We build machines for makers of ventilation ducts. Our customers still weld the corners of their rectangular angle-steel duct flanges by hand, slowly and often out of square. We want an automatic MAG welding machine for these frames.

1. Forty machines a year, built to order. Mid-priced: cost matters, but not above reliability.
2. Frames from 250 x 250 to 2,900 x 1,250 mm inside, in 30, 40 or 50 mm equal angle, 3 to 5 mm thick. None weighs more than 35 kg.
3. The long bars run through at the corners. They arrive from the punching line with the upright leg cut back by the leg's width. The cross bars butt against them, which leaves one seam across the flat leg at each corner.
4. From start signal to released frame in 20 s, even at a welding speed of 5 mm/s.
5. From the smallest inside size to the largest in 15 s.
6. Opposite sides of a frame equal within 1 mm.
7. Loading height 700 to 950 mm. Floor space 5.2 x 3.8 m, without welding sources.
8. At most 1,500 kg without welding sources, for customers' forklifts.
9. Supply: 380 V three-phase with neutral, 3 kW without welding sources, and air at 6 bar.
10. Customers' own 350 A MAG sources stand beside the machine. Their 35 mm² leads have 35-50 plugs to EN 60974-12. Wire is 1.2 mm, on 15 kg spools of 270 mm to EN ISO 544.
11. Spatter and grinding dust are everywhere. Welding current must never pass through guides or bearings. Everyone who loads needs a stop button within reach.
12. We are a fabrication shop with a general machine shop. No machine here can face or drill a frame as large as this one in one set-up. Pieces up to about 2.5 m long can overhang our milling table.

## Design

**How many torches**

The seam on 50 mm angle needs about 46 mm of torch travel, or 9.2 s at 5 mm/s. One torch going round would weld for 37 s. Two torches would weld for 18.4 s and still have to cross to the other corners, which takes 5 s for 1,250 mm at 250 mm/s. Both miss 20 s, so every corner gets its own torch. Clamping takes about 1.6 s, lowering 1.5 s, welding 9.2 s, lifting 1.5 s and release 0.8 s: about 15 s in all.

Four heads need not all move. I lay two beams across a bed, one fixed and one travelling along it (X). Each carries a fixed near head and a far head that runs along the beam (Y). The fixed corner is the datum, and three driven axes set any rectangle. Between the limit switches the inside size runs from 205 x 168 to 3,235 x 1,432 mm.

**A bed that nobody here can machine**

A 40 mm steel plate of 4 x 2 m would weigh 4 x 2 x 0.04 x 7,850 = 2,500 kg, so the bed is welded from 100 x 100 tube. The top rails, which are tapped, have 5 mm walls. Their supports stand 1,300 mm apart, and 2,000 N at mid-span bends a rail by about 0.16 mm.

The guide rails need a straight, level seat, which normally means planing the welded bed. Shims under 3.5 m of rail would be slow and would leave gaps. Instead I weld on bright flat bars, drill and tap them in line, and pour 3 mm of self-levelling epoxy on both at once, with a gutter between them. The near rail is then pushed against eight dowel pins and the far rail is set from it.

**Moving the beam without skewing it**

The travelling beam with its heads is about 290 kg. A 32 x 10 ball screw over 3 m of travel would whirl near 500 rpm, and 250 mm/s needs 1,500, so I use racks. One rack would pull at the end of a 1,900 mm span guided by blocks only 236 mm apart, and every hundredth of play there becomes 0.08 mm at the far end. So there are two racks, with two pinions on one 20 mm cross shaft.

A 750 W servo gives 2.4 N·m. Through a 10:1 reducer and a 20 mm pinion radius that is 1,200 N, or about 1,000 N after losses. Accelerating at 1 m/s² takes 290 N plus drag. At 250 mm/s the motor turns at 1,200 rpm. The belt drives the shaft near its middle, so both ends wind up nearly alike: 10 N·m over about 900 mm is 0.14 mm at the rack. The shaft is in two lengths with a 10 mm gap, so a new endless belt goes on without taking the shaft down.

**Beam and far head**

Each girder is a 4 mm channel, 160 wide, closed by a 5 mm top plate to 80 mm deep. Its second moment is about 2.8 million mm⁴. A head of about 75 kg with its share of the frame, 820 N at mid-span, bends it 0.2 mm. The rail pads are milled and tapped after welding, in one set-up with the beam overhanging the table.

A 400 W servo on a 25 x 10 ball screw gives 2π x 1.27 x 0.9 / 0.010 = 720 N. It turns at 1,500 rpm. The free length between nut and tail bearing, up to about 1,310 mm, whirls near 2,300 rpm if the nut holds it firmly. If the nut only steadies it, that drops to about 1,500, so Y must be slowed to 150 mm/s, or 900 rpm. A 16 mm screw would whirl at about the running speed. Bellows cover the track.

**The head**

Each head is a 15 mm aluminium table with a fixture, a steel column, an upright lift slide and a horizontal stroke slide that draws the torch along the seam. Both slides share their pieces except for length: a size 15 rail, a 16 x 5 ball screw and a NEMA 23 closed-loop stepper. At speed about 0.55 N·m is left, so 2π x 0.55 x 0.9 / 0.005 = 620 N, against about 13 kg to lift. A ball screw runs back under that weight, so the lift motor has a brake.

The torch tilts by hand in a cross clamp. The whole seam is reached with the wire leaning anywhere from 30 to 45 degrees. I accept hand setting because the angle rarely changes.

**Holding the corner and keeping the current in**

A hardened stop locates the inside corner, and a copper insert backs the seam. Each bar is clamped by a 40 mm cylinder: π/4 x 40² x 0.6 = 750 N. It drives a wedge-nosed finger under a keeper, so one movement presses the bar in and down. With friction of 0.2 I estimate about 450 N downward on 30 mm angle. The return stroke pulls with 630 N, which frees the wedge. The long bar is clamped first.

The fixture and cylinders stand on 3 mm phenolic pads, held by bushed screws. Ceramic dowels locate the fixture. The return lead bolts to the jig plate. The feed unit is insulated from its frame too, so no welding current has a path into the guides.

**Wire, leads and cabinet**

An open feeder stands behind each column, with the spool on a braked acetal hub. The brake spring has a hard stop, so its nut can lessen the drag but cannot lock the spool.

Six lines serve each head: weld lead, return, gas, air, motor cable and signal cable. They run inside the girders, and through a cable chain to each far head. A main chain along the far side feeds the travelling beam. The cabinet hangs on the bed's left end, under heads that overhang it anyway, so it adds no length.

**Making and assembling**

At forty a year nothing pays for press or casting dies. Tube is sawn, sheet is laser-cut and bent, and housings are milled from block. Rails, screws, motors, chains and feed units are bought. The bed is welded, painted and levelled, then the resin is poured and the rails are fitted. The beams go on next, then the main chain and the cabinet, then the Y drives, tables and fixtures. Slides are built on the bench. Cables go in before their covers.

**Check against the brief**

- Frame sizes: met, with 205 x 168 to 3,235 x 1,432 mm between the switches.
- Angle sizes: met. The clamp noses run from 60 to 10 mm off the stop, and their wedges start 7.5 mm up, above a 5 mm leg. For a new leg width, the two end stops must be unscrewed and moved to other holes.
- 35 kg frame: met. Even 350 N on one corner bends the table only about 0.1 mm.
- 20 s cycle: met by calculation, about 15 s.
- Size change: met, 2,650 / 250 = 10.6 s plus ramps.
- Sides equal within 1 mm: to be tested on welded frames.
- Loading height: met, 824 mm.
- Floor space: met without a fence, about 4.6 x 3.4 m with the beam at its far end and the panel swung out.
- Mass: to be tested. I estimate 1,200 to 1,400 kg without the deck's extra bearers, and the first machine must be weighed.
- Power: servos 1,550 W, stepper supply 960 W and controls about 100 W come to 2.6 kW before losses. Input to be tested. Losses could use up the last 0.4 kW, so the controller must keep servos and steppers from moving together. The supply suits the drives: 380/√3 = 220 V from phase to neutral.
- Air, plugs, wire and spools: met, with clamps sized for 6 bar, 35-50 sockets, 1.2 mm contact tips and hubs for 270 mm spools. But each customer's source must also drive a 24 V feed motor and gas valve. Whether it can is open, and we must ask.
- Current path: met by layout; insulation to be tested.
- Stop buttons: met at the corners, with one on each table and one on the panel. Missed midway along the largest frame, where the nearest table's is about 1.7 m away. They vent the clamps and brake the drives, and cut drive torque 0.3 s later. A pull wire along each side used for loading must do the same.
- Shop limits: met for milling, as a beam is 2,351 mm long against 2,500. The 4 m top rails and the rail pads need a portable drill and a template, still to be worked out. Cost: not costed; the parts must be priced, and the drives' service life calculated, before release.

I know these weak spots. With the wire leaning less than about 27 degrees, the nozzle meets the upright leg, so the tilt needs a stop pin at 30. The slides keep a 17 mm slot open on each side of their covers, where the carriage's ears pass, so some dust gets in. The ears fill 14 mm of each slot, so the covers must be made narrower to leave room for heat-resistant brush strips, which close the slots round the ears. The X rails and racks lie open to spatter and need covers too. The deck is a spatter tray and must not be walked on. Someone will step on it all the same, so it needs closer bearers, worked out for a person's weight and added to the mass. At the end of their travel the tables close to 36 mm in X and 10 mm in Y, which can trap a hand. I have drawn no fence, so the installation needs one or a light curtain. We must supply it with each machine, wired so that no axis or clamp moves while someone can reach in; whether it fits the 0.6 x 0.4 m of floor left over has to be worked out.

None of these changes, nor the pull wires, is drawn yet, and release waits for them all.

design.py (build123d, millimetres) builds the pieces and their assembly, and ends with product, the parts list, where each made piece names the folder of its shop programs. Its other words: bodies: what moves as one, the first standing still; joins: how the copies of a body hold; joints: a tree, each at 0 in the pose drawn; stops: copies that meet at the end of a range; couples: gears, screws, belts and cables; cables: drawn only; order: each copy with the way it comes from, and how far; show: about six seconds of the product at work; beside: lies by the product; slings: cloth or cord fast to two bodies; carries: the load of its use; yearly: how many are made in a year; spec: the ratings, loads, sizes and flows of such a product; drives: what moves each axis; tools: tool points with their payload. Part 1 of 6:

FILE: design.py
"""Four-torch MAG welder for angle-steel duct flanges.

A fixed and a travelling beam (X) lie across a welded bed. Each carries a near head and a far head that runs along it (Y).
A head clamps one corner of the frame, lowers its torch (Z) and draws it along the seam (U).
On beams and heads, u runs outward from the beam's middle and v from the feeder toward the work.
"""

import math
from collections import defaultdict, namedtuple
from contextlib import contextmanager
from itertools import accumulate

from build123d import *


RIGHT, LEFT, BACK, FRONT, UP, DOWN = (1, 0, 0), (-1, 0, 0), (0, 1, 0), (0, -1, 0), (0, 0, 1), (0, 0, -1)
ORIGIN, BOTH = (0, 0, 0), (-1, 1)


def four(a, b):
    """The corners of an a x b hole pattern."""
    return [(i * a / 2, j * b / 2) for i in BOTH for j in BOTH]


def row(count, pitch):
    """Evenly spaced places about 0."""
    return [(k - (count - 1) / 2) * pitch for k in range(count)]


# ---------------------------------------------------------------- standard sizes
PITCH = {3: 0.5, 4: 0.7, 5: 0.8, 6: 1, 8: 1.25, 10: 1.5, 12: 1.75, 20: 2.5}  # ISO 261
CLEAR = {3: 3.4, 4: 4.5, 5: 5.5, 6: 6.6, 8: 9, 10: 11, 12: 13}  # ISO 273
CAP_HEAD = {3: 5.5, 4: 7, 5: 8.5, 6: 10, 8: 13, 10: 16}  # ISO 4762
BUTTON_HEAD = {4: 7.6, 5: 9.5, 6: 10.5}  # ISO 7380
SUNK_HEAD = 2.24  # ISO 10642, times d
COUNTERBORE = {4: 8, 5: 10, 6: 11, 8: 15}
HEX_KEY = {3: 2.5, 4: 3, 5: 4, 6: 5, 8: 6, 10: 8}
SMALL_KEY = {4: 2.5, 5: 3, 6: 4, 8: 5}
KEY_W, KEY_L, KEY_PLAY, KEY_FLOOR, KEY_ROOF = 6, 25, 0.2, 6.5, 12.8  # DIN 6885 on a 20 shaft; floor and roof from the axis
GLAND_D, GLAND_PITCH, GLAND_HOLE, UNION_D, UNION_HOLE, BUTTON_HOLE = 20, 1.5, 20.5, 12, 12.5, 22.5
CLINCH_HOLE = {3: 4.2, 4: 5.4}  # for self-clinching nuts and standoffs
DOWEL_D, FITTING_THREAD, UNION_L, BUTTON_L = 6, 10, 18, 45
DOWEL_SLOT_L = 8  # one of a pair of pressed dowels enters a slot that points at the other
WELD_NECK, WELD_NECK_FLATS, WELD_PIN = 30, 27, 13  # panel socket for a 35-50 plug to EN 60974-12
SCREW_SIZES = {("Cap screw", "ISO4762"): [(3, 6), (4, 16), (4, 20), (4, 30), (4, 60), (5, 16), (5, 20), (5, 25), (5, 30), (5, 40), (5, 90), (6, 16), (6, 20),
                                          (6, 25), (6, 30), (6, 35), (6, 40), (6, 60), (6, 65), (8, 16), (8, 20), (8, 30), (8, 60), (10, 30)],
               ("Button screw", "ISO7380"): [(4, 6), (4, 8), (4, 10), (5, 10), (5, 12), (6, 12), (6, 20)],
               ("Sunk screw", "ISO10642"): [(4, 12), (5, 20), (6, 20)],
               ("Set screw", "ISO4026"): [(5, 5), (5, 8)]}
FASTENERS = {f"{kind} M{m}x{length}": (standard, m, length) for (kind, standard), sizes in SCREW_SIZES.items() for m, length in sizes}

Section = namedtuple("Section", "w h wall r")
Guide = namedtuple("Guide", "w h screw sunk block_w block_l height skirt holes tap tap_depth")
GUIDE_25 = Guide(23, 22, 6, 9, 70, 84, 36, 5.5, four(57, 45), 8, 14)  # HGR25 with HGW25CC
GUIDE_20 = Guide(20, 17.5, 5, 8.5, 44, 77.5, 30, 4.6, four(32, 36), 5, 6)  # HGR20 with HGH20CA
GUIDE_15 = Guide(15, 15, 4, 5.3, 34, 61.4, 28, 4.3, four(26, 26), 4, 5)  # HGR15 with HGH15CA
RAIL_PITCH = 60  # HGR15 to HGR25
BallScrew = namedtuple("BallScrew", "d lead journal end tail nut_d nut_l flange_d flats flange_t circle screw")
SCREW_25 = BallScrew(25, 10, 20, 14, 20, 40, 85, 62, 48, 12, 51, 6)  # SFU2510 to DIN 69051
SCREW_16 = BallScrew(16, 5, 12, 10, 10, 28, 42, 48, 40, 10, 38, 5)  # SFU1605 to DIN 69051
Bearing = namedtuple("Bearing", "bore race outside width")
B_7004 = B_6004 = Bearing(20, 27, 42, 12)
B_7001, B_6000 = Bearing(12, 17.1, 28, 8), Bearing(10, 15.1, 26, 8)
Y_END, SLIDE_END = (10, 24), (8, 14)  # locknut height and coupling seat on a screw's drive end
# A thrust pair stands proud of its housing and centres the motor mount, which bears on its outer ring and stays off the housing,
# so the rings are clamped even when both are 0.12 under width.
THRUST_PROUD, THRUST_NIP, THRUST_RELIEF, MOUNT_WEB = 3, 0.5, 2, 13
Y_COUPLING, SLIDE_COUPLING = (40, 44, 21), (25, 30, 11)  # diameter, length, and how far the screw goes in
Motor = namedtuple("Motor", "flange length pilot holes screw flange_t shaft shaft_l")
SERVO_750 = Motor(80, 140, 70, four(63.64, 63.64), 6, 8, 19, 35)  # bolt circle 90
SERVO_400 = Motor(60, 120, 50, four(49.5, 49.5), 5, 6, 14, 30)  # bolt circle 70
STEPPER = Motor(57, 80, 38.1, four(47.14, 47.14), 4, 5, 8, 21)  # NEMA 23
BRAKE_L, SOCKET_BACK, SOCKET_OUT = 22, 12, 10  # the lift motor's brake; a motor's socket, from its rear and out of its side

# ---------------------------------------------------------------- bed
BED_L, BED_W, BED_TOP, BED_UNDER = 4000, 2000, 530, 100
TUBE, THIN_TUBE = Section(100, 100, 5, 10), Section(100, 100, 4, 10)  # the thicker wall where a tube is tapped
CROSS, LEDGE, BEARER, MIDDLE_BEARER = Section(60, 60, 3, 6), Section(30, 30, 3, 4), Section(30, 30, 4, 6), Section(50, 30, 5, 8)
BAY_LOW, BAY_HIGH = BED_UNDER + TUBE.h, BED_TOP - TUBE.h
BAY_H, BAY_Z = BAY_HIGH - BAY_LOW, (BAY_HIGH + BAY_LOW) / 2
INNER_L, INNER_W = BED_L - 2 * TUBE.w, BED_W - 2 * TUBE.w
BAY_PITCH = (BED_L - TUBE.w) / 3
BAY_L = BAY_PITCH - TUBE.w
SIDES_Y, ENDS_X = (TUBE.w / 2, BED_W - TUBE.w / 2), (TUBE.w / 2, BED_L - TUBE.w / 2)
POSTS_X = [BED_L / 2 + x for x in row(2, BAY_PITCH)]
BAYS_X = [BED_L / 2 + x for x in row(3, BAY_PITCH)]
CAP_T, FOOT_W, FOOT_T, FOOT_Z = 3, 120, 20, 14
FOOT_STUD, FOOT_TOE, FOOT_PAD, FOOT_H = 85, 115, 100, 75  # the levelling screw stands behind the leg
LEG_Z = FOOT_Z + FOOT_T
PANEL_T, PANEL_LAP, TAB_W, TAB_T = 1.5, 6, 30, 10
DECK_Z, DECK_T, DECK_GAP, DECK_SEAM = 460, 1.5, 3, 1170
DECK_END_L = INNER_L / 2 - DECK_SEAM
DECK_ROWS, DECK_SCREWS = row(3, 570), row(2, 580)
DECK_MIDDLES = [s * x for s in BOTH for x in (DECK_SEAM / 2, DECK_SEAM + DECK_END_L / 2)]
NAME_L, NAME_H, NAME_X = 440, 72, 1325
RISER_DUCT, RISER_DUCT_H, RISER_DUCT_Y = Section(60, 150, 3, 6), 200, 745
RISER_DUCT_X, RISER_DUCT_Z = TUBE.w + RISER_DUCT.w / 2, DECK_Z + DECK_T + 0.5
RISER_DUCT_SCREWS = [(y, 490) for y in row(2, 100)]

# ---------------------------------------------------------------- X axis
FIXED_X, BEAM_X, X_RANGE = -10, 1200, (-530, 2550)
PAD_W, PAD_T, PAD_L = 50, 10, 3480
PAD_Z, RESIN_T, PAD_RELIEF = BED_TOP + PAD_T, 3, 8
X_RAIL_L, X_RAIL_X, X_RAIL_Z = 3460, 2230, PAD_Z + RESIN_T
DATUM_PINS = [(-(GUIDE_25.w + DOWEL_D) / 2, y) for y in row(8, 480)]  # the near rail is pushed against them, the far one set from it
SEAT_Z, SADDLE_SEAT, SADDLE_SEAT_Y = X_RAIL_Z + GUIDE_25.height, 3, 40
SADDLE_L, SADDLE_Y, SADDLE_T, SADDLE_Z = 320, (-48, 135), 20, SEAT_Z - SADDLE_SEAT
X_BLOCKS = row(2, 236)
SADDLE_HOLES = [(u + b, a) for u in X_BLOCKS for a, b in GUIDE_25.holes]
SEAT_U, SEAT_W = (-158, -20), 76
STOP_W, STOP_T, STOP_H, STOP_SCREWS, STOP_GRIP = 40, 25, 60, row(2, 26), 22
BUFFER_D, BUFFER_L, BUFFER_Z = 18, 15, 34
# The switches of Y, Z and U sense sideways. Each stands on a machined seat ahead of its buffer and enters a hole in the moving part,
# so it trips about 8 before the buffer is met and is not struck when the buffer gives.
SWITCH_Z, SWITCH_L, SWITCH_AHEAD, SWITCH_HOLE, SWITCH_ROOM = 51, 60, 12, 11, 24
SWITCH_FACE = STOP_T / 2 + BUFFER_L + SWITCH_AHEAD
MODULE, PINION_TEETH, BACKLASH, PINION_W, PINION_HUB, PINION_L = 2, 20, 0.15, 20, 34, 36
RACK_W, RACK_TEETH, TOOTH = 20, 520, math.pi * MODULE
RACK_X = BEAM_X + 168 * TOOTH
RACK_SCREWS, RACK_SCREW_DROP, RACK_SUNK = row(14, 39 * TOOTH), 10.5, 6
SHAFT_D, PILLOW_H, PILLOW_FOOT, PILLOW_HOLES, PILLOW_Y = 20, 33.3, 15, row(2, 95), 112  # UCP204
SHAFT_L, SHAFT_Z = INNER_W - 4, SADDLE_Z - PILLOW_H
PINION_BORE = [(SHAFT_D + 0.02, 0), (SHAFT_D + 0.02, PINION_L - 0.5), (SHAFT_D + 1.02, PINION_L)]
RACK_Z = SHAFT_Z - MODULE * PINION_TEETH / 2  # pitch line
PULLEY_D, PULLEY_RIM, PULLEY_HUB, PULLEY_L, PULLEY_Y = 54.4, 60, 36, 38, 1040  # pitch 8, 22 teeth
BELT_W, BELT_BACK, BELT_AT, BELT_SPAN = 21, 2.2, 14.5, 140  # 456 long; it pulls 710 N at the rated force
SHAFT_JOINT, SHAFT_GAP, SHAFT_COUPLING = -150, 10, (42, 64)  # a new belt goes through the gap, with the coupling slid aside
SHAFT_KEYS = [-(SHAFT_L - PINION_L) / 2, PULLEY_Y + PULLEY_L / 2 - BED_W / 2, (SHAFT_L - PINION_L) / 2]
MOTOR_PLATE_T, REDUCER_Y, REDUCER_L, REDUCER_PILOT, REDUCER_HOLES = 8, 1090, 110, 60, four(63.64, 63.64)
BELT_TAKE_UP, PILLOW_LOCK, PULLEY_LOCK, MIDDLE_PILLOW_Y = 6, 17, 6, 1112  # the middle bearing stands close behind the pulley
BELT_GUARD_U, BELT_GUARD_D, BELT_GUARD_H, BELT_GUARD_SCREWS = (-190, 42), 48, 84, [(u - 116, 58) for u in row(2, 36)]
MOTOR_PLATE_END, GUARD_ANGLE_SCREWS = BELT_GUARD_U[1] + 2, row(2, 50)
SHAFT_SLOT, PINION_GUARD_W, PINION_GUARD_Y, PINION_GUARD_H, PINION_GUARD_T = SHAFT_D + 6, 56, (48, 91), 47.5, 3
PINION_GUARD_NOTCH_Y, PINION_GUARD_NOTCH_H = 54, 4  # its outer wall passes over the bed's top rail
PAN_Y, PAN_Z, PAN_SCREW = (73, 97), (-63, -19), (82, -27)
STRIKER_L, STRIKER_T, STRIKER_H, STRIKER_SLOT = 130, 25, 120, 40
# The beam at full speed (9 J) with the drive's peak force behind it squeezes an X buffer by 16, with 7 kN.
X_BUFFER_D, X_BUFFER_L, X_BUFFER_Z, BUFFER_POST = 50, 40, 42, (30, 50, 70)
# An X limit switch looks at the striker's flank, and trips 25 before the buffer; the beam stops in 12.
X_SWITCH_D, X_SWITCH_GAP, X_SWITCH_TRIP, X_SWITCH_LEAD = 18, 4, 25, -110
BRACKET_W, BRACKET_L, BRACKET_T, BRACKET_Y, BRACKET_SCREWS = 44, 60, 3, -48, row(2, 24)
X_STOPS = [(BEAM_X + end + s * (STRIKER_L / 2 + X_BUFFER_L + BUFFER_POST[0] / 2), s) for end, s in zip(X_RANGE, BOTH)]
X_SWITCHES = [BEAM_X + end + s * (STRIKER_L / 2 - X_SWITCH_TRIP) for end, s in zip(X_RANGE, BOTH)]

# ---------------------------------------------------------------- beam and Y axis
GIRDER_W, GIRDER_H, GIRDER_T, GIRDER_Y = 160, 75, 4, (-20, 2325)
GIRDER_Z, TOP_W, TOP_T = SADDLE_Z + SADDLE_T, 220, 5
# Rails, stops and housings stand on pads, which are milled on the welded beam.
WAY_W, WAY_L, WAY_T, WAY_BAR, HOUSING_PAD_L = 40, 1600, 10, 12, 94
TOP_Z = GIRDER_Z + GIRDER_H + TOP_T + WAY_T
DIAPHRAGMS_Y, DIAPHRAGM_T = (450, 1000, 1650), 4
END_PLATE_T, END_PLATE_TOP = 6, 785
BELLOWS_W, BELLOWS_TOP, PLEAT, BELLOWS_FRAME = 260, 772, 16, 5
BELLOWS_Z, DRIVER_HOLE = TOP_Z - WAY_T, 12
BELLOWS_SCREWS = [(u, 777) for u in row(2, 164)]
TABLE_Z, TABLE_T, TABLE_W, TABLE_V = 806, 15, 644, (-28, 310)
TABLE_UNDER = TABLE_Z - TABLE_T
HEAD_SPAN, Y_RANGE = 640, (-10, 1270)  # far head: y = HEAD_SPAN - v
NOSE_W, NOSE_T, NOSE_END, NOSE_LIP, NOSE_WAIST, NOSE_FOOT, WING_FOOT = 650, 2, 190, 762, 622, 555, 569
NOSE_SCREWS, WING_SCREWS = row(3, 250), (-12, 110)
TROUGH_Y, TROUGH_T, TROUGH_FLOOR = (200, 1850), 2, 615
TROUGH = [(GIRDER_W / 2, TROUGH_FLOOR - TROUGH_T), (226, TROUGH_FLOOR - TROUGH_T), (355, 755), (355, 835)]
Y_RAILS, Y_RAIL_L = row(2, 140), 1540
RISER_W, RISER_L, RISER_V, RISER_GRIP = 45, 240, 110, 20
RISER_LIP, RISER_DOWELS, HEAD_PAD_W, HEAD_PAD_BAR = 5, row(2, 210), 50, 45
RISER_Z = TOP_Z + GUIDE_20.height
RISER_H, RISER_TAPS, Y_BLOCKS = TABLE_UNDER - RISER_Z, row(3, 80), row(2, 160)
RISER_HOLES = [(a, y + b) for y in Y_BLOCKS for a, b in GUIDE_20.holes]
HEAD_PAD_WAIST, HEAD_PAD_NOTCHES = 40, sorted({SIDES_Y[0] + v - RISER_V for _, v in SADDLE_HOLES})  # over the saddle's screws
CARRIAGE_Y = HEAD_SPAN - RISER_V
Y_RAIL_Y = CARRIAGE_Y + sum(Y_RANGE) / 2
BELLOWS_Y, PLEATS = (CARRIAGE_Y + RISER_L / 2, GIRDER_Y[1]), 60
INNER_BELLOWS_Y, INNER_PLEATS = (RISER_V + RISER_L / 2, CARRIAGE_Y - RISER_L / 2), 52  # between the heads; it opens from 170 to 1450
FINGER_GAP = 30  # between the far table and the trough's end, ISO 13854
HOUSING_W, HOUSING_H, HOUSING_SCREWS, HOUSING_SUNK = 94, 64, row(2, 74), 13
THRUST_Y, THRUST_T, Y_MOUNT_L, TAIL_Y, TAIL_T = 290, 40, 68, 1790, 22
TAIL_W, TAIL_SCREWS = 80, row(2, 60)  # the risers pass it with 7.5 a side
HOUSING_FEET = [(u, THRUST_Y + THRUST_T / 2) for u in HOUSING_SCREWS] + [(u, TAIL_Y + TAIL_T / 2) for u in TAIL_SCREWS]
Y_KEY_HOLES = (16, 44)  # to the coupling's screws, from the motor's flange
Y_SCREW_Z, Y_THREAD_Y = TOP_Z + HOUSING_H / 2, THRUST_Y + 2 * B_7004.width - THRUST_PROUD
NUT_BLOCK_V, NUT_BLOCK_T, NUT_BLOCK_W, NUT_BLOCK_TAPS = 200, 40, 80, row(2, 50)
Y_STOPS = [(CARRIAGE_Y + end + s * (RISER_L / 2 + BUFFER_L + STOP_T / 2), s) for end, s in zip(Y_RANGE, BOTH)]
WAY_STOP_SCREWS = [(u, y - Y_RAIL_Y) for y, _ in Y_STOPS for u in STOP_SCREWS]

# ---------------------------------------------------------------- slides: x across, y out of the base, z toward the motor
SLIDE_W, SLIDE_H, SLIDE_WALL, SLIDE_BASE, SLIDE_TOP = 100, 66, 5, 10, 70
SLIDE_HALF = [(SLIDE_W / 2, 0), (SLIDE_W / 2, SLIDE_H), (SLIDE_W / 2 - SLIDE_WALL, SLIDE_H), (SLIDE_W / 2 - SLIDE_WALL, SLIDE_BASE)]
SLIDE_SECTION = SLIDE_HALF + [(-x, y) for x, y in SLIDE_HALF[::-1]]
LIFT_L, STROKE_L = 470, 435
SLIDE_RAIL_X, SLIDE_SCREW = -24, (17, 38)
INSERT_W, END_BLOCK_T, DRIVE_BLOCK_T, MOUNT_L = 89, 15, 22, 48
SLIDE_HEAD = DRIVE_BLOCK_T + MOUNT_L
BLOCK_SCREWS, COVER_SCREWS, COVER_W, COVER_T = row(2, 64), row(2, 44), 56, 1
CARRIAGE_L, CARRIAGE_W, CARRIAGE_BACK, CARRIAGE_BELLY, CARRIAGE_STEP, EAR_W = 130, 88, 62, 13, -4, 14
CARRIAGE_SEAT, CARRIAGE_GRIP, SLIDE_BLOCKS = SLIDE_BASE + GUIDE_15.height, 16, row(2, 66)
CARRIAGE_HOLES = [(SLIDE_RAIL_X + a, z + b) for z in SLIDE_BLOCKS for a, b in GUIDE_15.holes]
EAR_TAPS, BASE_TAPS = four(74, 114), row(2, 76)
SLIDE_BUFFER, SLIDE_BUFFER_D, SLIDE_BUFFER_L, HOME_SWITCH = (-36, 55), 15, 20, (-22, 48)

# ---------------------------------------------------------------- head
COLUMN_U, COLUMN_V, COLUMN_W, COLUMN_T, HEAD_TOP = 120, 41, 112, 10, 1400
COLUMN_FOOT_W, COLUMN_FOOT_V, COLUMN_FOOT_T = 138, (-22, 150), 8
COLUMN_SCREWS = [(u, v) for u in row(2, 70) for v in (0, 136)]
COLUMN_DOWELS = [(0, 0), (0, 136)]
GUSSET_T, GUSSET = 6, [(-15, 0), (143, 0), (143, 15), (70, 190), (43, 190), (43, 140), (-15, 15)]
LIFT_Z, LIFT_V, LIFT_MOUNTS = HEAD_TOP - LIFT_L, COLUMN_V + COLUMN_T, (30, 370)
STROKE_Z, STROKE_U, STROKE_MOUNTS, TORCH_CARRIAGE_U = 1205, -110, (150, 310), 160
# As drawn the wire leans 40 degrees and welds at lift -151, stroke 37 to 83; it reaches the whole seam at any lean from 30 to 45.
Z_RANGE, U_RANGE, TILT = (-175, 40), (-10, 170), 45
CROSS_PLATE_V, CROSS_PLATE_T, CROSS_PLATE_U = LIFT_V + SLIDE_TOP, 10, (25, 320)
STROKE_V = CROSS_PLATE_V + CROSS_PLATE_T
ARM_V, ARM_T, ARM_L, PIN_D, PIN_L, PIN_COLLAR = STROKE_V + SLIDE_TOP, 8, 200, 16, 50, 2
CLIP_GROOVE, CLIP_GROOVE_W, CLIP_D, CLIP_T, PIN_END = 12, 1.5, 23, 1.3, 55  # DIN 6799
TORCH_CLAMP_X, TORCH_CLAMP_W, TORCH_CLAMP_H, TORCH_OFFSET, PINCH_X, SLIT = (-76, 26), 48, 36, -40, (-67, 17), 2
TILT_STOP_D = 10  # one pin beside the pivot ends the tilt both ways
TILT_STOP_Z = (TORCH_CLAMP_H + TILT_STOP_D) / 2 / math.cos(math.radians(TILT))
TORCH_D, SLEEVE_D, SLEEVE_RIM = 28, 36, 4
TORCH_BODY, NECK_D, NECK_DROP, NECK_R, NECK_ANGLE, NECK_END, NOZZLE_L = (-55, 130), 14, 107, 60, 40, 25, 67
COLLAR_AT, COLLAR_D, COLLAR_SEAT, COLLAR_BORE, COLLAR_H = (220, 15), 59, 55, 50, 60
JUNCTION_AT, JUNCTION, JUNCTION_SCREWS = (270, 130), (100, 80, 60), [(u, 48) for u in row(2, 40)]
JUNCTION_PLUGS, JUNCTION_PLUG_H = {"signal": (-14, -25), "motor": (14, -25)}, 40  # keyed M23 plugs
VALVES_AT, VALVE, VALVE_SCREWS, PORT_Z = [(-110, 65), (-110, 95)], (90, 30, 28), [(u, 0) for u in row(2, 30)], 8
VALVE_TAPS = [(u + a, v + b) for u, v in VALVES_AT for a, b in VALVE_SCREWS]
STATION_AT, STATION, STATION_SCREWS = (3, 5), (44, 44, 24), [(u, 0) for u in row(2, 56)]  # a stop button on each table
TABLE_DOWELS = [(Y_RAILS[1], RISER_V + v) for v in RISER_DOWELS]
TABLE_DOWEL_SLOTS, TABLE_DOWEL_HOLES = zip(TABLE_DOWELS, [(COLUMN_U + u, v) for u, v in COLUMN_DOWELS])
TABLE_SCREWS, TABLE_SUNK = [(u, RISER_V + v) for u in Y_RAILS for v in RISER_TAPS], 9
NUT_BLOCK_SCREWS = [(u, NUT_BLOCK_V) for u in NUT_BLOCK_TAPS]

# ---------------------------------------------------------------- corner fixture: x and -y lead away from the stop's faces
# The long bars run through, and come from the punching line with their upright leg cut back by the leg's width; the cross bars butt against them.
CORNER = (-250, 235)  # inside corner of the frame
JIG_IN, JIG_OUT, JIG_T, RETURN_SCREW, RETURN_LUG_L = 72, 90, 15, (72, -72), 42
JIG_SCREWS, INSULATION_T, JIG_BUSH_HOLE, JIG_BUSH_T = [(76, -46), (46, -76)], 3, 8, 2
JIG_Z = TABLE_Z + INSULATION_T
ANGLE_LEGS, END_STOP_Y, END_STOP_W, END_STOP_T, END_STOP_SCREWS = (30, 40, 50), -21, 18, 5, (64, 84)
CORNER_STOP, CORNER_STOP_H, CORNER_RELIEF = 66, 30, 8
CORNER_SHAPE = [(-CORNER_RELIEF, 0), (0, CORNER_RELIEF), (0, CORNER_STOP), (-CORNER_STOP, CORNER_STOP), (-CORNER_STOP, 0)]
CORNER_SCREWS, CORNER_DOWELS, DOWEL_COLLAR = [(-22, 22), (-50, 50)], [(-50, 16), (-16, 50)], 9
BACKING, BACKING_T, BACKING_R, BACKING_AT, BACKING_SCREWS = 66, 6, 8, (23, -23), [(-3, 3), (20, -20)]
CLAMP_SIDE, CLAMP_STROKE, CLAMP_Z = 39, 50, 25
FINGER_X, FINGER_L, FINGER_W, FINGER_H, WEDGE_L, WEDGE_H = 60, 90, 25, 19.8, 14, 7.5  # a 28 degree wedge, which lets go dry
FINGER_SHAPE = [(x, z - FINGER_H / 2) for x, z in [(0, WEDGE_H), (WEDGE_L, 0), (FINGER_L, 0), (FINGER_L, FINGER_H), (6, FINGER_H), (0, FINGER_H - 6)]]
KEEPER_X, KEEPER_L, KEEPER_W, KEEPER_H, KEEPER_SCREWS, KEEPER_SUNK, KEEPER_PLAY = 76, 24, 52, 30, row(2, 37), 7, 0.1
CYLINDER_X, CYLINDER_L, CYLINDER_W, CYLINDER_BORE, CYLINDER_PORTS = 157, 93, 66, 40, (9, 86)
CYLINDER_SCREWS = [(48, y) for y in row(2, 53)]
CLAMP_PLACES = [((0, CLAMP_SIDE), RIGHT), ((-CLAMP_SIDE, 0), FRONT)]

# ---------------------------------------------------------------- wire feeder: x across, its back at y = 0
FEEDER_W, FEEDER_T, FEEDER_LOW, FEEDER_ROOF = 170, 3, 965, 195
HOOP_D, HOOP_WALL, HOOP_R, HOOP_SHOULDER, HOOP_CHIN = 16, 2, 32, -220, (-360, 1135)
HOOP_X, HOOP_Y, HOOP_Z = (FEEDER_W - HOOP_D) / 2, -FEEDER_T - HOOP_D / 2, HEAD_TOP - FEEDER_T - HOOP_D / 2
HOOP_SIDE = [(HOOP_Y, FEEDER_LOW + 5), (HOOP_Y, HOOP_Z), (HOOP_SHOULDER, HOOP_Z), HOOP_CHIN]
HOOP = [(-HOOP_X, *p) for p in HOOP_SIDE] + [(HOOP_X, *p) for p in HOOP_SIDE[::-1]]
FEEDER_SCREWS = [(x, z) for x in row(2, 80) for z in (990, 1375)]
CHEEK_T, CHEEK = 6, [(0, 985), (-20, FEEDER_LOW), (-215, FEEDER_LOW), (-235, 1060), (-170, 1125), (-170, 1150), (-358, 1150), (-340, 1180), (0, 1180)]
CHEEK_WINDOWS = [(-60, 1065, 130), (-112, 1085, 70)]
GUARD_W, GUARD_AT = 36, 0.48  # share of the way down the hoop's slope
STAND, STAND_L, STAND_X, FEED_Z, FEED_PAD_T = Section(60, 40, 5, 8), 140, -10, 1290, 5
FEED_SCREWS = [(10, z) for z in row(2, 120)]  # from the stand's middle
FEED_FOOT_Y, FEED_FOOT_T = -FEEDER_T - STAND.h - FEED_PAD_T, 6
WIRE_X, WIRE_Y, WIRE_D, ROLL_D, FEED_L, LUG_Z, PLUG_Z, PLUG_L = -27, -126, 1.2, 30, 100, 1368, 1410, 100
ROLL_Y, PRESSURE_Y, FEED_MOTOR, LUG_W = ROLL_D / 2, (ROLL_D + WIRE_D) / 2, (52, 22), 30  # from the wire
FEED_WEB, FEED_PILOT, FEED_MOTOR_SCREWS = (12, 20), 31, [(ROLL_Y + 23, z) for z in row(2, 28)]
# The wire leaves the back of the coil 21 degrees off upright when it is full and 7 when it is empty; the inlet guide curves to meet it.
INLET_R, INLET_ANGLE, WIRE_LEAN = 150, 14, 21
HOSE_D, HOSE_RISE, HOSE_R, STICK_OUT = 14, 145, 130, 12  # with the torch down and in, the hose still bends no tighter than R100
GAS_VALVE_Z, GAS_VALVE_Y, GAS_PORT, GAS_VALVE_SCREWS = 1192, -26, 25, row(2, 64)
SPOOL_D, SPOOL_W, SPOOL_BORE, SPOOL_PIN, SPOOL_CORE, COIL_D, SPOOL_AT = 270, 100, 50.5, 44.5, 185, 260, (-191, 1020)  # EN ISO 544, smallest bore; there is room for a 300 spool
SPOOL_PIN_D, SPOOL_PIN_L = 8, 24  # enters the drive hole of an EN ISO 544 spool, 10 +1 at radius 44.5 +-0.5
SPINDLE_D, SPINDLE_COLLAR, SPINDLE_L, HUB_FLANGE, HUB_SEAT, HUB_THREAD = 20, 23, 58, 10, 60, 40
SPINDLE_END, SPINDLE_THREADS, HUB_D, HUB_L, BRAKE_WASHER_T = 132, (-3, 116), 108, HUB_FLANGE + SPOOL_W - 1, 2.5  # where the threads end
SPRING_POCKET, HUB_PLAY, STOP_WASHER_T, SPINDLE_STEM = 31, 0.5, 3, 14
HUB_PITCH, HUB_CORE, HUB_THREAD_L, CAP_RELIEF = 2, 37.9, 16, (37, 4)  # M40 x 2
BRAKE_DISC_T, SPRING_D, SPRING_WIRE, SPRING_L, SPRING_FREE = 2, 20, 2.5, 26, 36  # 120 N, for 0.9 N m of drag
SPRING_END = HUB_SEAT + BRAKE_WASHER_T + SPRING_L
HUB_RIM = SPRING_END - HUB_PLAY

# ---------------------------------------------------------------- cable chains and ways
# A chain is drawn in two lengths, one on each body; between the two pins named by "rolls" only its cheeks are drawn
Chain = namedtuple("Chain", "w h pitch r cheek rolls tongues")
X_CHAIN = Chain(166, 40, 56, 70, 8, (6, 9), (1, 1))
Y_CHAIN = Chain(73, 36, 46, 70, 7, (18, 21), (1, -1))
Z_CHAIN = Chain(56, 25, 30, 45, 5, (23, 26), (-1, -1))
TONGUE_L, TONGUE_T, TONGUE_HOLE, TONGUE_EYE, TONGUE_SCREWS = 44, 3, 34, 14, row(2, 36)
LANE_Z = TROUGH_FLOOR + Y_CHAIN.h / 2
SHELF_Z, SHELF_W, SHELF_T, SHELF_L, SHELF_LEG, SHELF_LIP = 540, 184, 2, 1500, 65, 28
SHELVES_X, SHELF_SCREWS, SHELF_SCREW_Z = (BED_L - 1.5 * SHELF_L, BED_L - SHELF_L / 2), row(4, 460), 490
DUCT_END, DUCT_TOP, DUCT_T, DUCT_SCREW_Z = 2290, 590, 1.5, 522
SERVICE_X, SERVICE_Z, SERVICE_SCREWS = (62, 996), 445, (120, 530, 940)
SERVICE_FIRST, SERVICE_PITCH = 200, 45
DUCT_SCREWS = [*SERVICE_SCREWS, *(SHELVES_X[0] + x for x in SHELF_SCREWS[:3])]
X_CHAIN_Y, X_CHAIN_LOW = BED_W + SHELF_W / 2, SHELF_Z + X_CHAIN.h / 2
X_CHAIN_HIGH = X_CHAIN_LOW + 2 * X_CHAIN.r
X_CHAIN_PATH = [(2350, X_CHAIN_LOW), (2790, X_CHAIN_LOW), (2790, X_CHAIN_HIGH), (2620, X_CHAIN_HIGH), (2000, LANE_Z), (BEAM_X + 135, LANE_Z)]
# The chain's last link pivots on the beam's bracket: at the far end of the travel it rises from there at 43 degrees.
CHAIN_BRACKET_L, CHAIN_BRACKET_T, BEAM_EARTH = 64, 5, (20, 130)
Y_CHAIN_U, Y_CHAIN_HIGH = 182, LANE_Z + 2 * Y_CHAIN.r
Y_CHAIN_PATH = [(1100, LANE_Z), (320, LANE_Z), (320, Y_CHAIN_HIGH), (440, Y_CHAIN_HIGH)]
Y_TONGUE_SCREWS = [(Y_CHAIN_U + u, HEAD_SPAN - Y_CHAIN_PATH[-1][0] - TONGUE_HOLE) for u in TONGUE_SCREWS]
Z_CHAIN_U, Z_CHAIN_IN = 285, CROSS_PLATE_V - Z_CHAIN.h / 2
Z_CHAIN_OUT = Z_CHAIN_IN - 2 * Z_CHAIN.r
Z_CHAIN_PATH = [(Z_CHAIN_OUT, 878), (Z_CHAIN_OUT, 1485), (Z_CHAIN_IN, 1485), (Z_CHAIN_IN, 1305)]
MAST_V, MAST_T, MAST_H, MAST_FOOT, MAST_SCREWS = Z_CHAIN_OUT + Z_CHAIN.h / 2, 6, 240, 45, [(u, 30) for u in row(2, 40)]
MAST_HOLE_Z = Z_CHAIN_PATH[0][1] - TONGUE_HOLE - TABLE_Z
NEAR_EXIT_Y, FAR_EXIT_Y, MOTOR_LEAD_Y, LIMIT_LEAD_U, LIMIT_LEADS_Y = 130, 1400, 50, -62, (330, 2010)
HAND_HOLES_Y = [y + 90 for y in DIAPHRAGMS_Y]  # to guide and tie the leads
WINDOW_Z, WINDOW_R, SMALL_HOLE = LANE_Z + 5, 8, 16
WINDOWS = {"Head": (120, 36), "Chain": (180, 36), "Motor": (70, 36), "Floor": (170, 124)}  # in the girders, along and across
REGULATOR_SCREWS, REGULATOR_Z, REGULATOR_OUTLETS = row(2, 56), 370, [(y + 26, z - 45) for y, z in four(20, 20)]
DUMP_VALVE_AT, DUMP_VALVE_L = (25, 26, -45), 60  # on the regulator's outlet
# The six lines of a head: diameter, finish, inlet fitting, lane and level in the bundle, place in the collar
Supply = namedtuple("Supply", "d finish fitting lane level spot")
HEAD_LINES = {"weld": Supply(12, "black rubber", "Weld socket", 22, 0, (5, -9)),
              "return": Supply(12, "black rubber", "Weld socket", 9.5, 0, (-13, -3)),
              "gas": Supply(6, "black plastic", "Bulkhead union", 0, 4, (17, 0)),
              "air": Supply(6, "#24405e plastic", "Bulkhead union", 0, -4, (14, 11)),
              "motor": Supply(12, "dark grey plastic", "Cable gland", -9.5, 0, (0, 8)),
              "signal": Supply(10, "dark grey plastic", "Cable gland", -21, 0, (-11, 12))}
BUNDLE_U = {"far": 32, "near": -23}  # in the girder
# A beam's own lines: lane and level
BEAM_LINES = {"width": (-66, 4.5), "width encoder": (-52.5, -4.5), "limits": (-59, -4.5), "length": (-66, -4.5), "length encoder": (-52.5, 4.5), "earth": (-59, 4.5)}
LANES = [[(beam, (end, kind), u + line.lane, line.fitting) for end, u in BUNDLE_U.items()] for beam in (1, 2) for kind, line in HEAD_LINES.items()]
LANES += [[(2, name, lane, "Cable gland")] for name, (lane, _) in BEAM_LINES.items()]
INLETS = {(beam, name): (SERVICE_FIRST + k * SERVICE_PITCH, X_CHAIN_Y - lane, fitting) for k, lanes in enumerate(LANES) for beam, name, lane, fitting in lanes}

# ---------------------------------------------------------------- cabinet: x toward its near end, its back at y = 0
CABINET_L, CABINET_D, CABINET_H, CABINET_T, CABINET_Z, CABINET_LIP = 1800, 335, 380, 2, 103, 25  # length
CABINET_SCREWS, CABINET_SCREWS_Z = row(3, 840), (BED_UNDER + TUBE.h / 2, 458)
LID_T, LID_SCREWS = 1.5, [(x, z) for x in row(3, 410) for z in row(2, CABINET_H - 30)]
VENT_AT, VENT_SCREWS = (-CABINET_D / 2, 205), four(290, 150)
VENTS = [(y + VENT_AT[0], z + VENT_AT[1]) for y in row(5, 56) for z in row(4, 40)]
GLANDS = [(-96 - 42 * k, z) for z, count in ((55, 5), (110, 6), (155, 6)) for k in range(count)]
FAN_AT, FAN_SCREWS, AIR_FILTER_T = (-235, 270), four(105, 105), 10
MAIN_SWITCH, MAIN_SWITCH_Z, MAIN_SWITCH_SCREWS = (90, 125, 80), 715, row(2, 110)  # on the fixed beam's far end
BACK_GLANDS, FLOOR_GLANDS = [(x, 125) for x in (560, 610, 660, 710, 760)], [(x, -150) for x in (780, 830)]
DIN_L, DIN_RAILS, DIN_SCREWS, GEAR_Z = 640, [(-460, 235), (200, 110)], row(3, 300), 235
SERVO_DRIVE, STEP_DRIVE, FILTER = (50, 150, 150), (34, 76, 110), (50, 80, 130)
SERVO_DRIVES_X, STEP_DRIVES_X, FILTER_X = [x - 25 for x in row(3, 65)], [x + 285 for x in row(8, 50)], -830
DIN_RAIL_SCREWS = [(x + step, z) for x, z in DIN_RAILS for step in DIN_SCREWS]
GEAR_EAR = 8
GEAR_SCREWS = [(x, GEAR_Z + z) for size, xs in ((SERVO_DRIVE, SERVO_DRIVES_X), (STEP_DRIVE, STEP_DRIVES_X), (FILTER, [FILTER_X]))
               for x in xs for z in row(2, size[2] + 2 * GEAR_EAR)]
# On the upper top-hat rail: x, and width, depth and height
DIN_GEAR = {"Breaker": (-740, (54, 70, 84)), "Contactor": (-680, (45, 86, 78)), "Safety relay": (-635, (23, 115, 100)),
            "Control supply": (-580, (63, 114, 125)), "Stepper supply": (-470, (125, 150, 125)), "Controller": (-280, (220, 80, 100))}
TERMINALS = (620, 50, 44)
CABINET_EARTH, LID_EARTH, EARTH_LUG_T, EARTH_LUG_L = (100, CABINET_SCREWS_Z[0] - CABINET_Z), (0, -130), 1, 20
LIDS = [(x, CABINET_H / 2) for x in row(2, CABINET_L / 2)]
BOARD, BOARD_AT, BOARD_HOLES, STANDOFF_L = (120, 72, 1.6), (700, 240), four(110, 62), 10
BOARD_EDGE, BOARD_SUPPLY, BOARD_INPUTS, BOARD_CHANNELS = 29, -40, 18, [x + 2 for x in row(4, 22)]  # pin 1 of its terminals

# ---------------------------------------------------------------- operator panel
POST, POST_AT, POST_Z, POST_CAP_T = Section(80, 80, 4, 8), (70, -220), (150, 650), 10
OUTRIGGER, OUTRIGGER_X, OUTRIGGER_Z, OUTRIGGER_L = Section(50, 100, 4, 8), 64, 220, -POST_AT[1] - POST.h / 2
SOCKET_FLANGE, SOCKET_FLANGE_T, SOCKET_D, SOCKET_H, SOCKET_FLOOR, SOCKET_SCREWS, SOCKET_LOCK_Z = 79, 8, 57, 95, 25, four(48, 48), 60
SWIVEL_RANGE, SWIVEL_SLOT_Z, SWIVEL_SLOT_W, SWIVEL_SLOT_FLOOR = (-28, 70), 40, 8.5, 6.4  # the panel stays out of the travelling feeder's way
STEM_D, STEM_WALL, STEM_Z, LEAD_HOLE = 40, 5, POST_Z[1] + POST_CAP_T + SOCKET_FLOOR, 24
BOOM, BOOM_Z, BOOM_L, BOOM_TURN, ELBOW_Z, ELBOW_PLATE_T = Section(50, 70, 5, 8), 1092, 540, -4, 1006, 6
DESK_AT, DESK_TURN, NECK_RING_D, NECK_RING_H = 470, -58, 60, 30
NECK_RING_BORE, DESK_SCREWS = 28, row(2, 42)
DESK_W, DESK_D, DESK_H, DESK_WALL, DESK_FACE_T = 300, 115, 280, 4, 2
DESK_CORNER, DESK_SLOT, DESK_INSET = 30, 6, 3
DESK_PLAY = 0.4  # of a wall in its slots, for the sheet's tolerance and its powder
DESK_GROOVE = (DESK_INSET - DESK_CORNER / 2, DESK_INSET + DESK_WALL + DESK_PLAY - DESK_CORNER / 2)
DESK_CORNERS = four(DESK_W - DESK_CORNER, DESK_H - DESK_CORNER)
SCREEN_CUT, SCREEN_D, SCREEN_Z, BUTTONS = (192, 138), 32, 25, [(x, -85) for x in row(3, 70)]
SCREEN_SCREWS = four(SCREEN_CUT[0] + 14, SCREEN_CUT[1] - 20)
PEDAL_AT, PEDAL_W = (235, -150), 160


# ================================================================ features that many pieces share
Bore = namedtuple("Bore", "kind at way d depth blind sink pitch")
bores = []  # the holes of the pieces built so far, which the drilling programs read


def block(xs, ys, zs, mode=Mode.ADD):
    """A box between two values on each axis; one number is a width about 0."""
    spans = [sorted(s) if isinstance(s, (tuple, list)) else (-s / 2, s / 2) for s in (xs, ys, zs)]
    with Locations(tuple(low for low, _ in spans)):
        Box(*(high - low for low, high in spans), align=Align.MIN, mode=mode)


def rod(d, at, way, length, mode=Mode.ADD, end_d=None):
    """A cylinder, or a cone down to end_d, from a point along a direction."""
    on_foot = (Align.CENTER, Align.CENTER, Align.MIN)
    with Locations(Plane(at, z_dir=way)):
        if end_d is None:
            Cylinder(d / 2, length, align=on_foot, mode=mode)
        else:
            Cone(d / 2, end_d / 2, length, align=on_foot, mode=mode)


def outline(points, plane=Plane.XY, r=0):
    """A polygon as a sketch, with its corners rounded to r."""
    with BuildSketch(plane) as sketch:
        with BuildLine():
            Polyline(*points, close=True)
        make_face()
        if r:
            fillet(sketch.vertices(), r)
    return sketch.sketch


def turned(profile, mode=Mode.ADD):
    """Revolves (diameter, z) points about Z."""
    revolve(outline([(d / 2, z) for d, z in profile], Plane.XZ), Axis.Z, mode=mode)


def hexagon(flats, z, height, mode=Mode.ADD):
    with BuildSketch(Plane.XY.offset(z)) as sketch:
        RegularPolygon(flats / 2, 6, major_radius=False)
    extrude(sketch.sketch, height, mode=mode)


def drill(d, spots, way, depth, blind=False, sink=0, kind="drill", pitch=0):
    """Holes from spots along way. sink: diameter of a 90 degree mouth. Blind drilled and tapped holes end in the drill's point."""
    mouth = [(sink / 2, 0), (d / 2, (sink - d) / 2)] if sink else [(d / 2, 0)]
    core = (d - pitch) / 2
    floor = [(core, depth)] * bool(pitch) + [(0, depth + 0.6 * core)] if blind and kind in ("drill", "tap", "ream") else [(0, depth)]
    tool = Solid.revolve(Face(Wire.make_polygon([(r, 0, z) for r, z in [(0, 0), *mouth, (d / 2, depth), *floor]])), 360, Axis.Z)
    with Locations(*(Plane(spot, z_dir=way) for spot in spots)):
        add(tool, mode=Mode.SUBTRACT)
    bores.extend(Bore(kind, Vector(spot), Vector(way), d, depth, blind, sink, pitch) for spot in spots)


def tap(m, spots, way, depth, blind=False, pitch=0):
    drill(m, spots, way, depth, blind, kind="tap", pitch=pitch or PITCH[m])


def ream(d, spots, way, depth):
    drill(d, spots, way, depth, sink=d + 0.8, kind="ream")


def recess(d, spots, way, depth, blind=True):
    """A milled round pocket with a flat floor, or a milled opening."""
    drill(d, spots, way, depth, blind, kind="recess")


def seat(d, spot, way, depth, blind=True):
    """A bored H7 seat with its lead-in."""
    drill(d, [spot], way, depth, blind, sink=d + 1, kind="seat")


def counterbore(m, spots, way, depth, sunk):
    drill(COUNTERBORE[m], spots, way, sunk, blind=True, kind="counterbore")
    drill(CLEAR[m], [Vector(spot) + Vector(way) * sunk for spot in spots], way, depth - sunk)


def countersink(m, spots, way, depth):
    drill(CLEAR[m], spots, way, depth, sink=SUNK_HEAD * m)


def at_x(x, points):
    return [(x, y, z) for y, z in points]


def at_y(y, points):
    return [(x, y, z) for x, z in points]


def at_z(z, points):
    return [(x, y, z) for x, y in points]


def about(centre, points):
    return [(centre[0] + a, centre[1] + b) for a, b in points]


def flipped(points):
    return [(-a, b) for a, b in points]


def across_y(y):
    """The XZ sketch plane at y."""
    return Plane.XZ.offset(-y)


def folded(corners, t, plane):
    """The section of a bent sheet: one face runs through corners, the metal lies to its left, inside radius t."""
    points = [Vector(c) for c in corners]
    ways = [(b - a).normalized() for a, b in zip(points, points[1:])]
    lefts = [Vector(-w.Y, w.X) for w in (ways[0], *ways, ways[-1])]
    others = [p + (a + b) * (t / (1 + a.dot(b))) for p, a, b in zip(points, lefts, lefts[1:])]
    with BuildSketch(plane) as sketch:
        with BuildLine():
            Polyline(*points, *others[::-1], close=True)
        make_face()
        for k in range(1, len(points) - 1):
            inside, outside = (others[k], points[k]) if ways[k - 1].cross(ways[k]).Z > 0 else (points[k], others[k])
            for corner, radius in ((inside, t), (outside, 2 * t)):
                fillet(sketch.vertices().sort_by_distance(corner)[0], radius)
    return sketch.sketch


def bends(corners, radii):
    """For each inner corner of a line with rounded corners: where its arc starts, its middle, its end, and the ways in and out."""
    points, arcs = [Vector(c) for c in corners], []
    for a, b, c, r in zip(points, points[1:], points[2:], radii):
        way_in, way_out = (b - a).normalized(), (c - b).normalized()
        half = math.radians(way_in.get_angle(way_out)) / 2
        middle = b + (way_out - way_in).normalized() * (r / math.cos(half) - r) if half > 1e-4 else b
        arcs.append((b - way_in * r * math.tan(half), middle, b + way_out * r * math.tan(half), way_in, way_out))
    return arcs


def bent_line(corners, r):
    with BuildLine() as line:
        last = Vector(corners[0])
        for start, middle, end, _, _ in bends(corners, [r] * len(corners)):
            if (start - last).length > 1e-3:
                Line(last, start)
            ThreePointArc(start, middle, end)
            last = end
        Line(last, corners[-1])
    return line.wire()


def box_tube(section, length):
    """Hollow section along Z, about the origin."""
    with BuildSketch() as sketch:
        RectangleRounded(section.w, section.h, section.r)
        RectangleRounded(section.w - 2 * section.wall, section.h - 2 * section.wall, section.r - section.wall, mode=Mode.SUBTRACT)
    extrude(sketch.sketch, length / 2, both=True)


def plate(length, width, t, r=2):
    """A flat blank on z = 0 with rounded corners."""
    with BuildSketch() as sketch:
        RectangleRounded(length, width, r)
    extrude(sketch.sketch, t)


def window(plane, spots, length, width, depth, r=None):
    """Openings from a plane, against its normal: oblong, or with corners of radius r."""
    with BuildSketch(plane) as sketch:
        with Locations(*spots):
            if r:
                RectangleRounded(length, width, r)
            else:
                SlotOverall(max(length, width), min(length, width), rotation=90 * (width > length))
    extrude(sketch.sketch, -depth, mode=Mode.SUBTRACT)


def dowel_slots(spots, z, depth):
    """Slots along y, as wide as a dowel, from z down."""
    window(Plane.XY.offset(z), spots, DOWEL_D, DOWEL_SLOT_L, depth)


def rail_holes(length):
    return row(int(length - 30) // RAIL_PITCH + 1, RAIL_PITCH)


def nut_holes(screw):
    return four(screw.circle / math.sqrt(2), screw.circle / math.sqrt(2))


def slide_rail(length):
    """Length and middle of the rail in a slide."""
    return length - SLIDE_HEAD - END_BLOCK_T - 2, (length - SLIDE_HEAD + END_BLOCK_T) / 2


def slide_shoulder(length):
    """Where a slide's screw bears on its thrust pair."""
    return length - MOUNT_L + THRUST_PROUD - 2 * B_7001.width


def at_clamps(points):
    """Points given along and across one clamp, for both clamps of a fixture."""
    return [(x + a * way[0] - b * way[1], y + a * way[1] + b * way[0]) for (x, y), way in CLAMP_PLACES for a, b in points]


def slide_blocks(length):
    """Middles of a slide's end block and drive block."""
    return END_BLOCK_T / 2, length - MOUNT_L - DRIVE_BLOCK_T / 2


def inlets(fitting):
    return [(x, y) for x, y, kind in INLETS.values() if kind == fitting]


# ================================================================ bed
def make_tube(section, length):
    with BuildPart() as part:
        box_tube(section, length)
    return part.part


def make_top_rail(far=False):
    """Along the bed, +y up. The rack screws to its inner face; the far one carries the chain shelves outside."""
    inner, level = 1 if far else -1, BED_TOP - TUBE.h / 2
    with BuildPart() as part:
        box_tube(TUBE, BED_L - 2 * CAP_T)
        rack = [(RACK_Z - RACK_SCREW_DROP - level, RACK_X + x - BED_L / 2) for x in RACK_SCREWS]
        tap(5, at_x(-inner * TUBE.w / 2, rack), (inner, 0, 0), TUBE.wall)
        under_pad = [(0, y) for y in rail_holes(X_RAIL_L)] + DATUM_PINS  # room for the pad's taps and reamer to run out
        drill(PAD_RELIEF, [(-x, TUBE.h / 2, X_RAIL_X + y - BED_L / 2) for x, y in under_pad], FRONT, TUBE.wall)
        if far:
            along = [*SERVICE_SCREWS, *(x + step for x in SHELVES_X for step in SHELF_SCREWS)]
            tap(5, [(TUBE.w / 2, SHELF_SCREW_Z - level, x - BED_L / 2) for x in along], LEFT, TUBE.wall)
    return part.part


def make_near_top_rail():
    return make_top_rail()


def make_far_top_rail():
    return make_top_rail(far=True)


def make_bottom_rail():
    return make_tube(THIN_TUBE, INNER_L)


def make_end_rail():
    return make_tube(THIN_TUBE, INNER_W)

def make_upper_cabinet_rail():
    """Across the bed's left end, +y up, +z toward the near side."""
    level = BED_TOP - TUBE.h / 2
    with BuildPart() as part:
        box_tube(TUBE, INNER_W)
        tap(5, [(-TUBE.w / 2, CABINET_SCREWS_Z[1] - level, z) for z in CABINET_SCREWS], RIGHT, TUBE.wall)
        tap(5, [(TUBE.w / 2, z - level, BED_W / 2 - RISER_DUCT_Y + y) for y, z in RISER_DUCT_SCREWS], LEFT, TUBE.wall)
    return part.part


def make_lower_cabinet_rail():
    with BuildPart() as part:
        box_tube(TUBE, INNER_W)
        tap(5, [(-TUBE.w / 2, 0, z) for z in (*CABINET_SCREWS, CABINET_EARTH[0])], RIGHT, TUBE.wall)
    return part.part


def make_leg():
    with BuildPart() as part:
        box_tube(TUBE, BAY_HIGH - LEG_Z)
        tap(5, [(x, TUBE.h / 2, REGULATOR_Z - (BAY_HIGH + LEG_Z) / 2) for x in REGULATOR_SCREWS], FRONT, TUBE.wall)
    return part.part


def make_stub_leg():
    return make_tube(THIN_TUBE, BED_UNDER - LEG_Z)


def make_bay_post():
    return make_tube(THIN_TUBE, BAY_H)


def make_cross_member():
    return make_tube(CROSS, INNER_W)


def make_deck_ledge():
    return make_tube(LEDGE, INNER_L)


def make_deck_bearer():
    with BuildPart() as part:
        box_tube(BEARER, INNER_L)
        tap(4, [(0, BEARER.h / 2, x + step) for x in DECK_MIDDLES for step in DECK_SCREWS], FRONT, BEARER.wall)
    return part.part


def make_middle_bearer():
    """Wider and thicker than its neighbours: it carries both X buffers and limit switches."""
    with BuildPart() as part:
        box_tube(MIDDLE_BEARER, INNER_L)
        top, wall = MIDDLE_BEARER.h / 2, MIDDLE_BEARER.wall
        tap(4, [(0, top, x + step) for x in DECK_MIDDLES for step in DECK_SCREWS], FRONT, wall)
        tap(5, [(0, top, x + step - BED_L / 2) for x in X_SWITCHES for step in BRACKET_SCREWS], FRONT, wall)
    return part.part


def make_cap(section):
    with BuildPart() as part:
        plate(section.w, section.h, CAP_T, section.r)
    return part.part


def make_rail_cap():
    return make_cap(TUBE)


def make_foot_plate():
    """Reaches in behind its leg, where a spanner gets at the levelling screw and its lock nut."""
    with BuildPart() as part:
        block(FOOT_W, (-FOOT_W / 2, FOOT_TOE), (0, FOOT_T))
        fillet(part.edges().filter_by(Axis.Z), 8)
        tap(20, [(0, FOOT_STUD, FOOT_T)], DOWN, FOOT_T)
    return part.part


def make_panel_tab():
    with BuildPart() as part:
        block(TAB_W, BAY_H, (-TAB_T, 0))
        tap(5, [(0, y, 0) for y in row(2, BAY_H - TAB_W)], DOWN, TAB_T)
    return part.part


def make_rail_pad():
    """Drilled, tapped and reamed in line on the welded bed."""
    with BuildPart() as part:
        block(PAD_W, PAD_L, (-PAD_T, 0))
        tap(GUIDE_25.screw, [(0, y, 0) for y in rail_holes(X_RAIL_L)], DOWN, PAD_T)
        ream(DOWEL_D, at_z(0, DATUM_PINS), DOWN, PAD_T)
    return part.part


def make_rail_bedding():
    """Poured on both pads at once, between dams that a gutter joins and round waxed plugs, so that both seats set in one plane."""
    with BuildPart() as part:
        block(PAD_W, PAD_L, (0, RESIN_T))
        drill(CLEAR[GUIDE_25.screw], [(0, y, 0) for y in rail_holes(X_RAIL_L)] + at_z(0, DATUM_PINS), UP, RESIN_T)
    return part.part


def make_buffer_post():
    """Welded on the middle bearer, through the deck."""
    length, width, height = BUFFER_POST
    with BuildPart() as part:
        block(length, width, (0, height))
        tap(10, [(length / 2, 0, X_BUFFER_Z)], LEFT, length)
    return part.part


def make_switch_bracket():
    """Holds an X limit switch beside the striker's path. The slot sets the trip point, the switch's two nuts its gap."""
    with BuildPart() as part:
        extrude(folded([(0, BRACKET_L), (0, 0), (BRACKET_L, 0)], BRACKET_T, Plane.YZ), BRACKET_W / 2, both=True)
        drill(CLEAR[5], [(x, -BRACKET_Y, 0) for x in BRACKET_SCREWS], UP, BRACKET_T)
        window(Plane.XZ, [(0, X_BUFFER_Z - DECK_T)], X_SWITCH_D + 8, X_SWITCH_D + 0.5, BRACKET_T)
    return part.part


def make_beam_seat():
    """Stands under the fixed beam's saddle where the travelling beam has its inner guide block."""
    height = SEAT_Z - BED_TOP
    with BuildPart() as part:
        block(SEAT_U, SEAT_W, (-height, 0))
        tap(8, [(u, y, 0) for u, y in SADDLE_HOLES if u < 0], DOWN, 20, blind=True)
        drill(DOWEL_D, [(X_BLOCKS[0], 0, 0)], DOWN, 14, blind=True, sink=DOWEL_D + 0.8, kind="ream")
    return part.part


def make_panel(bay):
    with BuildPart() as part:
        plate(bay + 2 * PANEL_LAP, BAY_H + 2 * PANEL_LAP, PANEL_T, 3)
        drill(CLEAR[6], at_z(PANEL_T, four(bay - TAB_W, BAY_H - TAB_W)), DOWN, PANEL_T)
    return part.part


def make_side_panel():
    return make_panel(BAY_L)


def make_end_panel():
    return make_panel(INNER_W)


def make_deck_sheet(length):
    """A tray for spatter and offcuts, not a floor: the far heads are run to either side of the bed for service."""
    with BuildPart() as part:
        plate(length - DECK_GAP, INNER_W - 2 * DECK_GAP, DECK_T, 6)
        drill(CLEAR[5], [(x, y, DECK_T) for x in DECK_SCREWS for y in DECK_ROWS], DOWN, DECK_T)
    return part.part


def make_middle_deck():
    return make_deck_sheet(DECK_SEAM)


def make_end_deck(end):
    post_x, s = X_STOPS[end]
    middle = BED_L / 2 + s * (DECK_SEAM + DECK_END_L / 2)
    with BuildPart() as part:
        add(make_deck_sheet(DECK_END_L))
        window(Plane.XY.offset(DECK_T), [(post_x - middle, 0)], BUFFER_POST[0] + 14, BUFFER_POST[1] + 14, DECK_T, 4)
        drill(CLEAR[6], [(X_SWITCHES[end] - middle + x, 0, 0) for x in BRACKET_SCREWS], UP, DECK_T)
        drill(12, [(X_SWITCHES[end] - middle, X_SWITCH_LEAD, 0)], UP, DECK_T)
    return part.part


def make_right_deck():
    return make_end_deck(1)


def make_left_deck():
    with BuildPart() as part:
        add(make_end_deck(0))
        drill(LEAD_HOLE, [((RISER_DUCT.w - DECK_END_L) / 2, RISER_DUCT_Y - BED_W / 2, 0)], UP, DECK_T)
    return part.part


def make_name_plate():
    with BuildPart() as part:
        plate(NAME_L, NAME_H, 1)
    return part.part


def make_riser_duct():
    """Takes the fixed beam's motor and switch leads up from under the deck."""
    middle = RISER_DUCT_Z + RISER_DUCT_H / 2
    with BuildPart() as part:
        box_tube(RISER_DUCT, RISER_DUCT_H)
        drill(CLEAR[5], [(-RISER_DUCT.w / 2, y, z - middle) for y, z in RISER_DUCT_SCREWS], RIGHT, RISER_DUCT.wall)
        drill(12, [(RISER_DUCT.w / 2, y, z - middle) for y, z in RISER_DUCT_SCREWS], LEFT, RISER_DUCT.wall)  # for the key
        drill(LEAD_HOLE, [(-RISER_DUCT.w / 2, 0, LANE_Z - middle)], RIGHT, RISER_DUCT.wall)
    return part.part


def make_riser_duct_cap():
    return make_cap(RISER_DUCT)


def make_chain_shelf():
    with BuildPart() as part:
        section = folded([(SHELF_W, -SHELF_LIP), (SHELF_W, 0), (0, 0), (0, -SHELF_LEG)], SHELF_T, Plane.YZ)
        extrude(section, SHELF_L / 2 - 0.5, both=True)
        drill(CLEAR[6], [(x, 0, SHELF_SCREW_Z - SHELF_Z) for x in SHELF_SCREWS], BACK, SHELF_T)
        drill(CLINCH_HOLE[4], [(x, SHELF_W, DUCT_SCREW_Z - SHELF_Z) for x in SHELF_SCREWS[:3]], FRONT, SHELF_T)
        drill(CLINCH_HOLE[4], [(X_CHAIN_PATH[0][0] - TONGUE_HOLE - SHELVES_X[0], SHELF_W / 2 + y, 0) for y in TONGUE_SCREWS], DOWN, SHELF_T)
    return part.part
